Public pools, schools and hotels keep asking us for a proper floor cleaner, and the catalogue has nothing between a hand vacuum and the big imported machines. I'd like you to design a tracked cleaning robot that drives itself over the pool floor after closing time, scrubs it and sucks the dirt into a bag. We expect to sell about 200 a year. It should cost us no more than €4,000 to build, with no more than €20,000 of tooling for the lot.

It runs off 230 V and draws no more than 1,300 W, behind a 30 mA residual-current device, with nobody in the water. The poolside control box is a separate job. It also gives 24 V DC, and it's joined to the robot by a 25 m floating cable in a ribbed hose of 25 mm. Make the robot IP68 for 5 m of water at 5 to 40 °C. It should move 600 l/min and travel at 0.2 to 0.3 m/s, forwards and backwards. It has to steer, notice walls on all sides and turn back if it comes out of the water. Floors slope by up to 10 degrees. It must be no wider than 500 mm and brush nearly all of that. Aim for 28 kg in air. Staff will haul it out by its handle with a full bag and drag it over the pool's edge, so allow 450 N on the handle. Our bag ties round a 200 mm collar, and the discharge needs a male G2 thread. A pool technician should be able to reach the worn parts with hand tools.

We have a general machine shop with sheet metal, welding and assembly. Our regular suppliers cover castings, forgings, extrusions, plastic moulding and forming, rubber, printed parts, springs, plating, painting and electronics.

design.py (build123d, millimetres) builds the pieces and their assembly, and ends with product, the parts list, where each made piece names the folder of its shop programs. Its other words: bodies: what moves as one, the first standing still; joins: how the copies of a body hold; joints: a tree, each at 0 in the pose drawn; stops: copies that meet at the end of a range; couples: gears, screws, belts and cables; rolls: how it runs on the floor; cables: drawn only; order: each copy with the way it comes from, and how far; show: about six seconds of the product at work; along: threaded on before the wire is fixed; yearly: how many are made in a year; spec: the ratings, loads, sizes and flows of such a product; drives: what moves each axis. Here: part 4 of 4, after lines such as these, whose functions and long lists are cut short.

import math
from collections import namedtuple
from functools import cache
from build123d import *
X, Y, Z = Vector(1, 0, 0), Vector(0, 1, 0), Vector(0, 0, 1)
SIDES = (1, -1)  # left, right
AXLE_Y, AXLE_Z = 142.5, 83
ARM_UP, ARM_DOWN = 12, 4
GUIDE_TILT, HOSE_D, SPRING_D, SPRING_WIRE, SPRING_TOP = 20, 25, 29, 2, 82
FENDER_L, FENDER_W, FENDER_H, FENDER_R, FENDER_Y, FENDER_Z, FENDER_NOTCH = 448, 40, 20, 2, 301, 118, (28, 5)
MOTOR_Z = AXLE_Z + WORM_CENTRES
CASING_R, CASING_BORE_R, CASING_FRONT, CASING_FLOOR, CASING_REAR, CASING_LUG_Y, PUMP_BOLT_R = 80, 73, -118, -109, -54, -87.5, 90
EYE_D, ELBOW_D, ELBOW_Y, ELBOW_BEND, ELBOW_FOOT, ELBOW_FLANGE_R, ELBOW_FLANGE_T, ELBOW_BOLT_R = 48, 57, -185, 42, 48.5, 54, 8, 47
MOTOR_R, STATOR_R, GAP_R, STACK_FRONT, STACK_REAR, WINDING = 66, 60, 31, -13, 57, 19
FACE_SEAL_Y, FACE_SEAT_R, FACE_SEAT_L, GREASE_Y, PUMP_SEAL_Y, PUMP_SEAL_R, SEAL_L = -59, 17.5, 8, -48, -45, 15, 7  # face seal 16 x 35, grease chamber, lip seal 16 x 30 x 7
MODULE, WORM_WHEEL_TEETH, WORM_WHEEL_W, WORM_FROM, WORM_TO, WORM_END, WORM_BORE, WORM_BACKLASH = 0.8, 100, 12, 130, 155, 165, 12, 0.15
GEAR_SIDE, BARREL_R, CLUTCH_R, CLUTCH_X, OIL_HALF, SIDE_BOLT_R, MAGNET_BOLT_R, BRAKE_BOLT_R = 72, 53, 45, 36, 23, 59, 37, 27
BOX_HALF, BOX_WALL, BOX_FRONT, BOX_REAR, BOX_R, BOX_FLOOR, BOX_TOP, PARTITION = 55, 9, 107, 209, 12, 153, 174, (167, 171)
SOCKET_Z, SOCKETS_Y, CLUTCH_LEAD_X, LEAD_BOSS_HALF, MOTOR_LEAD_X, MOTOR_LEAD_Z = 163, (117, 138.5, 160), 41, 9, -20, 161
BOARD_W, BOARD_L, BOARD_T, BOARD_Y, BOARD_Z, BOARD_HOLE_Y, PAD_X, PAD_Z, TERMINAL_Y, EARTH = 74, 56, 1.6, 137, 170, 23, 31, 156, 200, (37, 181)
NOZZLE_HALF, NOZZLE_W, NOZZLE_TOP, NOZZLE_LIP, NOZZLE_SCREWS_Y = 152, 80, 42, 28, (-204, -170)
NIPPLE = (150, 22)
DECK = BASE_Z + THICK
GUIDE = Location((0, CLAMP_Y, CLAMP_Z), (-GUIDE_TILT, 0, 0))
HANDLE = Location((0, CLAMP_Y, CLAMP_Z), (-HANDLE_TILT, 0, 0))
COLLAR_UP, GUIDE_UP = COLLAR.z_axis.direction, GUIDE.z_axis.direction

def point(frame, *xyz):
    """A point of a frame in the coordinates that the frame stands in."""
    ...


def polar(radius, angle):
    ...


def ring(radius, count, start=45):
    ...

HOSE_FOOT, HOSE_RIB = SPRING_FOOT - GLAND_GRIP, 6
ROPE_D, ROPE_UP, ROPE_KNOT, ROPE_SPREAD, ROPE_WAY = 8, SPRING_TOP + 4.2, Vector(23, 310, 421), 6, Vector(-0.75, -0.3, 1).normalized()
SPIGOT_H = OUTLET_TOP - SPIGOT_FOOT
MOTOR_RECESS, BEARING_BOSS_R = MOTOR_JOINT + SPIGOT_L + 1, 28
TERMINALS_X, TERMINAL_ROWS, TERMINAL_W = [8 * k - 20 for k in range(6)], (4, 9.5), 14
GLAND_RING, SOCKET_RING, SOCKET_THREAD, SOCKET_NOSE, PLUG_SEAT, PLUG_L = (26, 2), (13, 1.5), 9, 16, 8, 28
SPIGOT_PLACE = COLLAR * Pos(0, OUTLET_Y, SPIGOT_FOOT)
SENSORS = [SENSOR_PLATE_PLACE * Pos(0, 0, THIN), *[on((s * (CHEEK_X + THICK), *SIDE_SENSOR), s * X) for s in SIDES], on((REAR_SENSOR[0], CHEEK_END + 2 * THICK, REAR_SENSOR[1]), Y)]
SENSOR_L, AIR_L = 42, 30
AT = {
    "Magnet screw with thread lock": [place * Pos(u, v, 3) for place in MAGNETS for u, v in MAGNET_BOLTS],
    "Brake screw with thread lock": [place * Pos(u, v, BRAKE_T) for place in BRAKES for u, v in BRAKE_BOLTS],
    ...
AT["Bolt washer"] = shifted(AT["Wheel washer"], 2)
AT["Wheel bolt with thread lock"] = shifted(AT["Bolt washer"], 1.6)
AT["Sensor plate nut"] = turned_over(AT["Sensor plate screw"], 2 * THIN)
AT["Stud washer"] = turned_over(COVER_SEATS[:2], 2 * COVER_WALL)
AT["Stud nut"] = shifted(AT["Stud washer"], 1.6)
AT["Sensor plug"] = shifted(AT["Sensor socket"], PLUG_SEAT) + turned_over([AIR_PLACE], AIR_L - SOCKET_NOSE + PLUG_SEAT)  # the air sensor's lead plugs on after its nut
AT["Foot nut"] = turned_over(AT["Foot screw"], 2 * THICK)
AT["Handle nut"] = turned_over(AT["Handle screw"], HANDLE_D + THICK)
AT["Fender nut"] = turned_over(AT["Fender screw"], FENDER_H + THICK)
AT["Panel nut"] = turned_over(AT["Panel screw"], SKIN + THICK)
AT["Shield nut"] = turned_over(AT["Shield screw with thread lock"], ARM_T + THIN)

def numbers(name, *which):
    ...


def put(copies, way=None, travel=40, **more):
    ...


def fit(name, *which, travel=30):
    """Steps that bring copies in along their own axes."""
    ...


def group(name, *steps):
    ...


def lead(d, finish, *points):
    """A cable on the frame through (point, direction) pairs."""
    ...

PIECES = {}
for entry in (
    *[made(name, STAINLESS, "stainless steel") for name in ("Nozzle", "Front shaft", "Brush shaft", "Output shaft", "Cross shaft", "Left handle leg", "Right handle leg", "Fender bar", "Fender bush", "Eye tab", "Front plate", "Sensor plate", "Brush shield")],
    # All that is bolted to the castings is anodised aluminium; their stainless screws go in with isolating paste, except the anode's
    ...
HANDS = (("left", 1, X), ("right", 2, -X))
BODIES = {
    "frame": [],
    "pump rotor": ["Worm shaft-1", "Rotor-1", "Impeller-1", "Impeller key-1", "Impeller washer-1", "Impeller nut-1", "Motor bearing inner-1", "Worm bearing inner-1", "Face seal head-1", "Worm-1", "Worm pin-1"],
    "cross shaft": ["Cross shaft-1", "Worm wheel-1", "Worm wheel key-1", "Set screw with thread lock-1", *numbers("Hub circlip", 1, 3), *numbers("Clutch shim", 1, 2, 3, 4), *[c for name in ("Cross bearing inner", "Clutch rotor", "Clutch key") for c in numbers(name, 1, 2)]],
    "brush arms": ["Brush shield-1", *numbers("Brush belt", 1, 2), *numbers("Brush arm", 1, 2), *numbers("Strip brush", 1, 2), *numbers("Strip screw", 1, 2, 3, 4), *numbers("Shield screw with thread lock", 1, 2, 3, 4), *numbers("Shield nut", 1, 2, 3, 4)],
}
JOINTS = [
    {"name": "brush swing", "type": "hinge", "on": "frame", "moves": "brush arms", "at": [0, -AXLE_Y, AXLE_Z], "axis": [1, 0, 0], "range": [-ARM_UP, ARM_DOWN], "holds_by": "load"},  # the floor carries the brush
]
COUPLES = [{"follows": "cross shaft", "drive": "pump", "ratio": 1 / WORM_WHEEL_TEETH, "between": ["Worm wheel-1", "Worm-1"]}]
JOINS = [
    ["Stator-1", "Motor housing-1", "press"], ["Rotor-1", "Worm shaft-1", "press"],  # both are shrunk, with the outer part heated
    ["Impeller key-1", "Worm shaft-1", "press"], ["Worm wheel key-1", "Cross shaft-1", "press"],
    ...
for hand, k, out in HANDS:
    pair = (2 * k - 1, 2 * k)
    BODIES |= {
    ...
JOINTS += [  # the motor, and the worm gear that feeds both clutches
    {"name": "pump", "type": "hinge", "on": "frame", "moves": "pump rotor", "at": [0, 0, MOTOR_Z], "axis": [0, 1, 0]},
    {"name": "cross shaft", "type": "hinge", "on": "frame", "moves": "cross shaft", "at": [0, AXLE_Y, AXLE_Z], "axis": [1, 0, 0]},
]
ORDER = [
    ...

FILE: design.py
    *[group(f"{hand} {part.lower()} brush", put(f"{part} brush core-{k}"), put(f"{part} bristles-{k}", in_place="threaded")) for hand, k, _ in HANDS for part in ("Centre", "Corner")],  # tufted one by one
    group("centre brush", put("@left centre brush"), put("Pilot pin-1", -X, 25), put("@right centre brush", -X, 25)),
    group("shield", put("Brush shield-1"), *fit("Shield nut", travel=5)),
    group("covers", put("Top cover-1"), put("Funnel-1", -COLLAR_UP, 120), put("Hood-1", -Z, 80), put("Cable shroud-1", Z, 40), put("Hood float-1", -Z, 70)),
    *[group(f"{hand} side", put(f"{hand.title()} side plate-1"), put(f"Side float-{k}", -Z, 130)) for hand, k, _ in HANDS],
    put("Base plate-1"), *fit("Panel nut", travel=5), put("Grease nipple-1", Z, 15), put("Nipple nut-1", -Z, 15),
    put("Cross member-1, Cross member-2", Z, 10), *fit("Foot screw", 7, 8, 9, 10, travel=15), *fit("Foot nut", 7, 8, 9, 10, travel=14), put("Track slider-1, Track slider-2", -Z, 10), *fit("Slider screw"),
    put("@drive unit", Z, 40), *fit("Foot screw", *range(1, 7), travel=15), *fit("Foot nut", *range(1, 7), travel=14),
    put("@front axle", -Y, 70), *fit("Block screw with thread lock"), *fit("Tension nut", travel=8), *fit("Tension bolt", travel=62),
    put("Impeller-1", -Y, 55), put("Impeller washer-1", -Y, 25), put("Impeller nut-1", -Y, 25), put("Inlet elbow-1", path=[list(-Y * 3), list(Z * 170)]), *fit("Elbow screw", travel=18),
    group("nozzle", put("Nozzle-1"), put("Inlet seal-1", Z, 10), put("Long skirt-1, Long skirt-2", -Z, 12), put("Short skirt-1, Short skirt-2", -Z, 12)), put("@nozzle", -Z, 40), *fit("Nozzle screw with thread lock"),
    group("front", put("Front plate-1"), put("Sensor plate-1", -Y, 10), *fit("Sensor plate screw"), *fit("Sensor plate nut"), *fit("Wall sensor", 1, travel=50), *fit("Sensor nut", 1, travel=45), put("Air sensor-1", -Y), put("Air sensor nut-1", Y, 35)), put("@front", -Y, 60), *fit("Front screw with thread lock"),
    put("Long stud-1, Long stud-2", COLLAR_UP, 15), put("Outlet plate-1", COLLAR_UP, 80), put("Outlet spigot-1", COLLAR_UP), *fit("Spigot screw"), put("Outlet seal-1", COLLAR_UP, 50),
    put("Stud nut-1, Stud nut-2", COLLAR_UP, 25), put("Stud washer-1, Stud washer-2", COLLAR_UP, 20),
    put("Brush arm-1", X, 70), put("Brush arm-2", -X, 70), put("@centre brush", -Y, 80),
    *[step for hand, k, out in HANDS for step in (put(f"Brush shaft-{k}", out, 65), put(f"@{hand} corner brush", out, 55))], put(numbers("Core pin", 1, 2, 3, 4), Z, 60), put("@shield", Z), *fit("Shield screw with thread lock"),
    put("Strip brush-1, Strip brush-2", -Y, 15), *fit("Strip screw", travel=20),
    # The handle's legs go on before the rear wheels, which would bar their lower screws
    put("Left handle leg-1, Right handle leg-1", HANDLE.z_axis.direction, 320), *fit("Handle screw", travel=40), *fit("Handle nut", travel=15),
    *fit("Thrust washer", travel=60),
    # Tracks and belts are endless: they are laid round both wheels and pushed on with them while the front shaft is slack; then the bolts tension the tracks
    *[step for _, k, out in HANDS for step in (put(f"Wheel key-{k}", Y, 10), put(f"Wheel-{k}, Wheel-{k + 2}", out, 105), put(f"Brush belt-{k}", in_place="wound"), put(f"Track-{k}", in_place="wound"))],
    *fit("Wheel washer"), *fit("Bolt washer"), *fit("Wheel bolt with thread lock"),
    put("@left side", X, 100), put("@right side", -X, 100), *fit("Panel screw"),
    *fit("Wall sensor", 2, 3, 4, travel=50), *fit("Sensor nut", 2, 3, 4, travel=42), *fit("Sensor plug", travel=12),
    group("fender", put("Fender bar-1"), *[step for _, k, out in HANDS for step in (put(f"Fender bush-{k + 2}", out, 120), group(f"roller {k}", put(f"Fender roller-{k}"), put(f"Fender bush-{k}", Z, 20)), put(f"@roller {k}", out, 35))], *fit("Roller screw"), *fit("Roller nut")),
    put("@fender", Z), *fit("Fender screw", travel=35), *fit("Fender nut", travel=12),
    *[put(name, GUIDE.y_axis.direction * way, 65) for name, way in (("Clamp back-1", 1), ("Clamp front-1", -1), ("Tab spacer-1", -1), ("Eye tab-1", -1), ("Tab screw-1, Clamp screw-1", -1))],
    put("@covers", path=[list(COLLAR_UP * 80), list(-Y * 55), list(Z * 130)]), put("Star washer-1, Star washer-2", Z, 20), *fit("Cover washer"), *fit("Cover nut"), put("Rope tie-1", in_place="wound"),
]

# Supply, from the control box on the pool side (30 mA residual-current device, 16 A fuses, overload relay set to 6.5 A, main switch), through the floating cable's 16 cores:
#   230 V AC, 5.6 A at work (0.96 kW at the shaft, 1260 W in) and 6.4 A at the motor's rating: main winding, auxiliary winding (its capacitor and reversing contactor are in the box) and thermostat,
#   two cores of 1.5 mm2 each, by the terminal block behind the partition and on through a sleeve under the board; earth to a screw of its own. The cores lie in loops, so that the lid can be stood beside the room.
#   24 V DC, 1.4 A from the box's converter (set to 25 V for a cable longer than 25 m), in a sheath of its own to J1 of the junction board, a JST XA, with a 2 A fuse: two clutches of 0.63 A on J2 and J3, switched by the PLC; five sensors, by their sockets, on J4 to J8, read by the PLC.
#   The 24 V core and the two clutch returns are AWG 20; 0 V and the five sensor lines are AWG 24.
#   The thermostat and the main switch drop the contactor, which stops pump and tracks. There is no encoder; moves are timed.
#   Once the motor is up to speed, the box releases both clutches when the total draw reaches 1300 W.
#   A clutch without current brakes its track with 5 N m. So one is switched off to pivot (that takes 2 to 3.5 N m), and both hold the robot on a slope. To back, the motor stops and reverses.
PLUG_Z, CORE_D = BOARD_Z + BOARD_T + 6, 2.8
PLUGS = {"J1": (0, 19), "J2": (29.5, 8), "J3": (-29.5, 8), "J4": (-19, -19), "J5": (19, -19), "J6": (19, 12), "J7": (-19, 12), "J8": (19, -5)}  # on the board
SENSOR_PLUGS = ("J5", "J8", "J6", "J4", "J7")  # by socket
CORES = ["brown plastic", "blue plastic", "black plastic", "grey plastic", "white plastic", "white plastic"]
TERMINAL_FRONT = TERMINAL_Y - TERMINAL_W / 2


def plug(name):
    return Vector(PLUGS[name][0], BOARD_Y + PLUGS[name][1], PLUG_Z)


def sensor_lead(sensor, length, way, socket):
    """From a sensor's tail along way to its plug on that socket."""
    end = AT["Sensor plug"][socket - 1]
    return lead(3.6, "black rubber", (point(sensor, 0, 0, -length), -sensor.z_axis.direction), *way, (point(end, 0, 0, PLUG_L), -end.z_axis.direction))


def socket_leads(place, name):
    """From a socket's back, up past the board's edge, to its plug."""
    start, out = point(place, 0, 0, -SOCKET_THREAD), place.z_axis.direction
    return lead(2, "grey plastic", (start, -out), (start - out * 6 + Z * 8, Z), (Vector(out.X * 30, (start.Y + plug(name).Y) / 2, PLUG_Z + 8), -out), (plug(name), -Z))


def in_gland(u, v):
    return point(GUIDE, u, v, HOSE_FOOT), -GUIDE_UP


def mains_core(x, finish):
    """From the gland, in a loop under the lid, to the upper entry of the pole at x."""
    s, z = math.copysign(1, x), PAD_Z + TERMINAL_ROWS[1]
    return lead(CORE_D, finish, in_gland(x / 4, 4 - abs(x) / 4), ((x / 3, 193 - abs(x) / 4, BOX_TOP + 2), (s * 0.5, -0.4, -1)), ((x + s * 12, TERMINAL_FRONT - 2, BOX_TOP - 3), s * X), ((x + s * 20, TERMINAL_FRONT - 11, z + 3), -Y),
                ((x + s * 10, PARTITION[1] + 3, z + 1), -s * X), ((x, TERMINAL_FRONT - 9, z), Y), ((x, TERMINAL_FRONT + 3, z), Y))


def motor_core(x, u, v, finish):
    """From the lower entry of the pole at x, through the sleeve, to the winding."""
    at = lambda y: (MOTOR_LEAD_X + u, y, MOTOR_LEAD_Z + v)
    return lead(CORE_D, finish, ((x, TERMINAL_FRONT + 3, PAD_Z + TERMINAL_ROWS[0]), -Y), (at(PARTITION[1] + 1), -Y), (at(BOARD_Y), -Y), (at(MOTOR_RECESS - 1), -Y), (Vector(at(STACK_REAR + WINDING - 2)) + (-2, 0, 3), (-0.3, -1, 0.4)))


ROPE_LOOP = [(point(GUIDE, *polar(HOSE_D / 2 + ROPE_D / 2 + 0.3, a), ROPE_UP), (GUIDE * Rot(0, 0, a)).y_axis.direction) for a in range(110, 361, 50)]
CABLES = [
    *[mains_core(x, finish) for x, finish in zip(TERMINALS_X, CORES)],
    lead(CORE_D, "green plastic", in_gland(0, 6), ((4, 199, BOX_TOP + 2), (0.5, -0.3, -1)), ((24, 201, BOX_TOP - 2.5), X), ((42, 194, PAD_Z + 10), (0, -1, -0.6)), ((EARTH[0], EARTH[1] + 4, PAD_Z + 1.2), -Y)),
    lead(5.5, "grey plastic", in_gland(0, -4.5), ((0, 184, BOX_TOP + 4), (0, -1, -0.2)), ((0, PARTITION[0], BOX_TOP + 5.5), (0, -1, 0.8)), ((-12, 146, PLUG_Z + 9), -Y), ((0, 128, PLUG_Z + 9), X), ((10, 142, PLUG_Z + 9), Y), (plug("J1"), (-0.3, 0.5, -1))),
    *[motor_core(x, u, v, finish) for x, (u, v), finish in zip(TERMINALS_X, sorted(ring(3.2, 6, 10)), CORES)],
    *[lead(1.6, finish, (plug(socket) + Y * v, Z), *[((s * x, AXLE_Y + v, z), -Z) for x, z in ((CLUTCH_LEAD_X, PLUG_Z), (CLUTCH_LEAD_X, AXLE_Z + CLUTCH_R - 2), (CLUTCH_LEAD_X + 1, AXLE_Z + 32))])
      for s, socket in zip(SIDES, ("J2", "J3")) for v, finish in ((-1, "red plastic"), (1, "black plastic"))],
    *[socket_leads(place, name) for place, name in zip(AT["Sensor socket"], SENSOR_PLUGS)],
    sensor_lead(SENSORS[0], SENSOR_L, [((-114, -60, 146), Y), ((-112, 88, 150), (0, 1, 0.2))], 4),
    sensor_lead(AT["Sensor plug"][-1] * Rot(180, 0, 0), PLUG_L, [((81, -141, 139), (1, 0.5, 0.2)), ((110, -110, 146), Y), ((112, 88, 150), (0, 1, 0.2))], 1),
    *[sensor_lead(SENSORS[k], SENSOR_L, [((s * 35, 254, 122), Z), ((s * 66, 244, 152), (s, -0.5, 0.3)), ((s * 104, 196, SOCKET_Z), (s * 0.3, -1, 0))], socket) for k, s, socket in ((1, 1, 3), (2, -1, 5))],
    sensor_lead(SENSORS[3], SENSOR_L, [((78, 242, 98), (0, -0.3, 1)), ((79, 218, 142), (0.2, -0.7, 1)), ((116, 166, 158), -Y)], 2),
    lead(4, "clear", ((NIPPLE[0] - 5, NIPPLE[1], DECK + 6), -X), ((112, -5, 70), (0, -1, 1)), ((112, GREASE_Y, MOTOR_Z - 20), Z), ((CASING_R + 12, GREASE_Y, MOTOR_Z), -X)),  # no cable, but the grease hose to the pump's seals
    lead(ROPE_D, "#f08a10 fabric", ((83, 312, FENDER_Z + 12), (-0.2, 0, 1)), ((57, 312, 250), (-0.2, 0, 1)), ((33, 313, 378), (-0.2, 0, 1)), (ROPE_KNOT - X * ROPE_SPREAD, ROPE_WAY), *ROPE_LOOP,
         (ROPE_KNOT + X * ROPE_SPREAD, -ROPE_WAY), ((55, 312, 380), (0.25, 0, -1)), ((75, 312, 250), (0.16, 0, -1)), ((99, 312, FENDER_Z + 12), (0.2, 0, -1))),  # recovery rope
]

LANE = 480
LANE_TURN = round(math.degrees(LANE / AXLE_Z) * WORM_WHEEL_TEETH)

product = {
    "name": "Tracked underwater pool cleaning robot",
    "yearly": 200,
    "pieces": PIECES,
    "bodies": BODIES,
    "joins": JOINS,
    "joints": JOINTS,
    "couples": COUPLES,
    "stops": [{"joint": "brush swing", "at": -ARM_UP, "between": ["Brush arm-1", "Front plate-1"]}, {"joint": "brush swing", "at": ARM_DOWN, "between": ["Brush arm-1", "Nozzle-1"]}],
    "drives": [
        *[{"joint": f"{hand} track", "by": [f"Clutch magnet-{k}", f"Clutch armature-{k}"], "rated": 10, "peak": 11, "speed": 168, "brake": True} for hand, k, _ in HANDS],
        {"joint": "pump", "by": ["Stator-1", "Rotor-1"], "rated": 3.7, "peak": 7, "speed": 16800},
    ],
    "rolls": {"along": [0, -1, 0], "wheels": [wheel for hand, k, _ in HANDS for wheel in ([f"{hand} track", f"Wheel-{k}"], [f"{hand} front wheel", f"Wheel-{k + 2}"])]},
    "cables": CABLES,
    "order": ORDER,
    "show": [
        {"move": {"roll": LANE, "pump": LANE_TURN}, "seconds": 2, "steady": True},
        {"move": {"roll": 1.5 * LANE, "pump": 1.5 * LANE_TURN, "brush swing": -10}, "seconds": 1, "steady": True},
        {"move": {"roll": 2 * LANE, "pump": 2 * LANE_TURN, "brush swing": 0}, "seconds": 1, "steady": True},
        {"move": {"roll": LANE, "pump": LANE_TURN}, "seconds": 2, "steady": True},
    ],
    "spec": {
        "grams": 28000, "size": [None, 500, None], "volts": 230, "watts": 1300, "ip": 68, "depth_m": 5, "use": "wet", "celsius": [5, 40], "rpm": 2800,
        "mates": [["Outlet spigot-1", "G2"]],
        "flows": [{"of": "water", "bar": 0.5, "in": [0, ELBOW_Y, NOZZLE_TOP + 10], "out": list(point(SPIGOT_PLACE, 0, 0, SPIGOT_H - 5)), "bore": 40}],  # 600 l/min
        "loads": [{"on": "Clamp back-1", "newtons": 450, "way": [0, 0, 1]}, *[{"on": c, "newtons": 160, "way": [0, 0, 1]} for c in numbers("Track slider", 1, 2)],  # hauled out with a full bag, over the pool's edge
                  *[{"joint": f"{hand} track", "newton_metres": 10} for hand, _, _ in HANDS], {"joint": "cross shaft", "newton_metres": 22}],  # where the clutches slip
    },
}
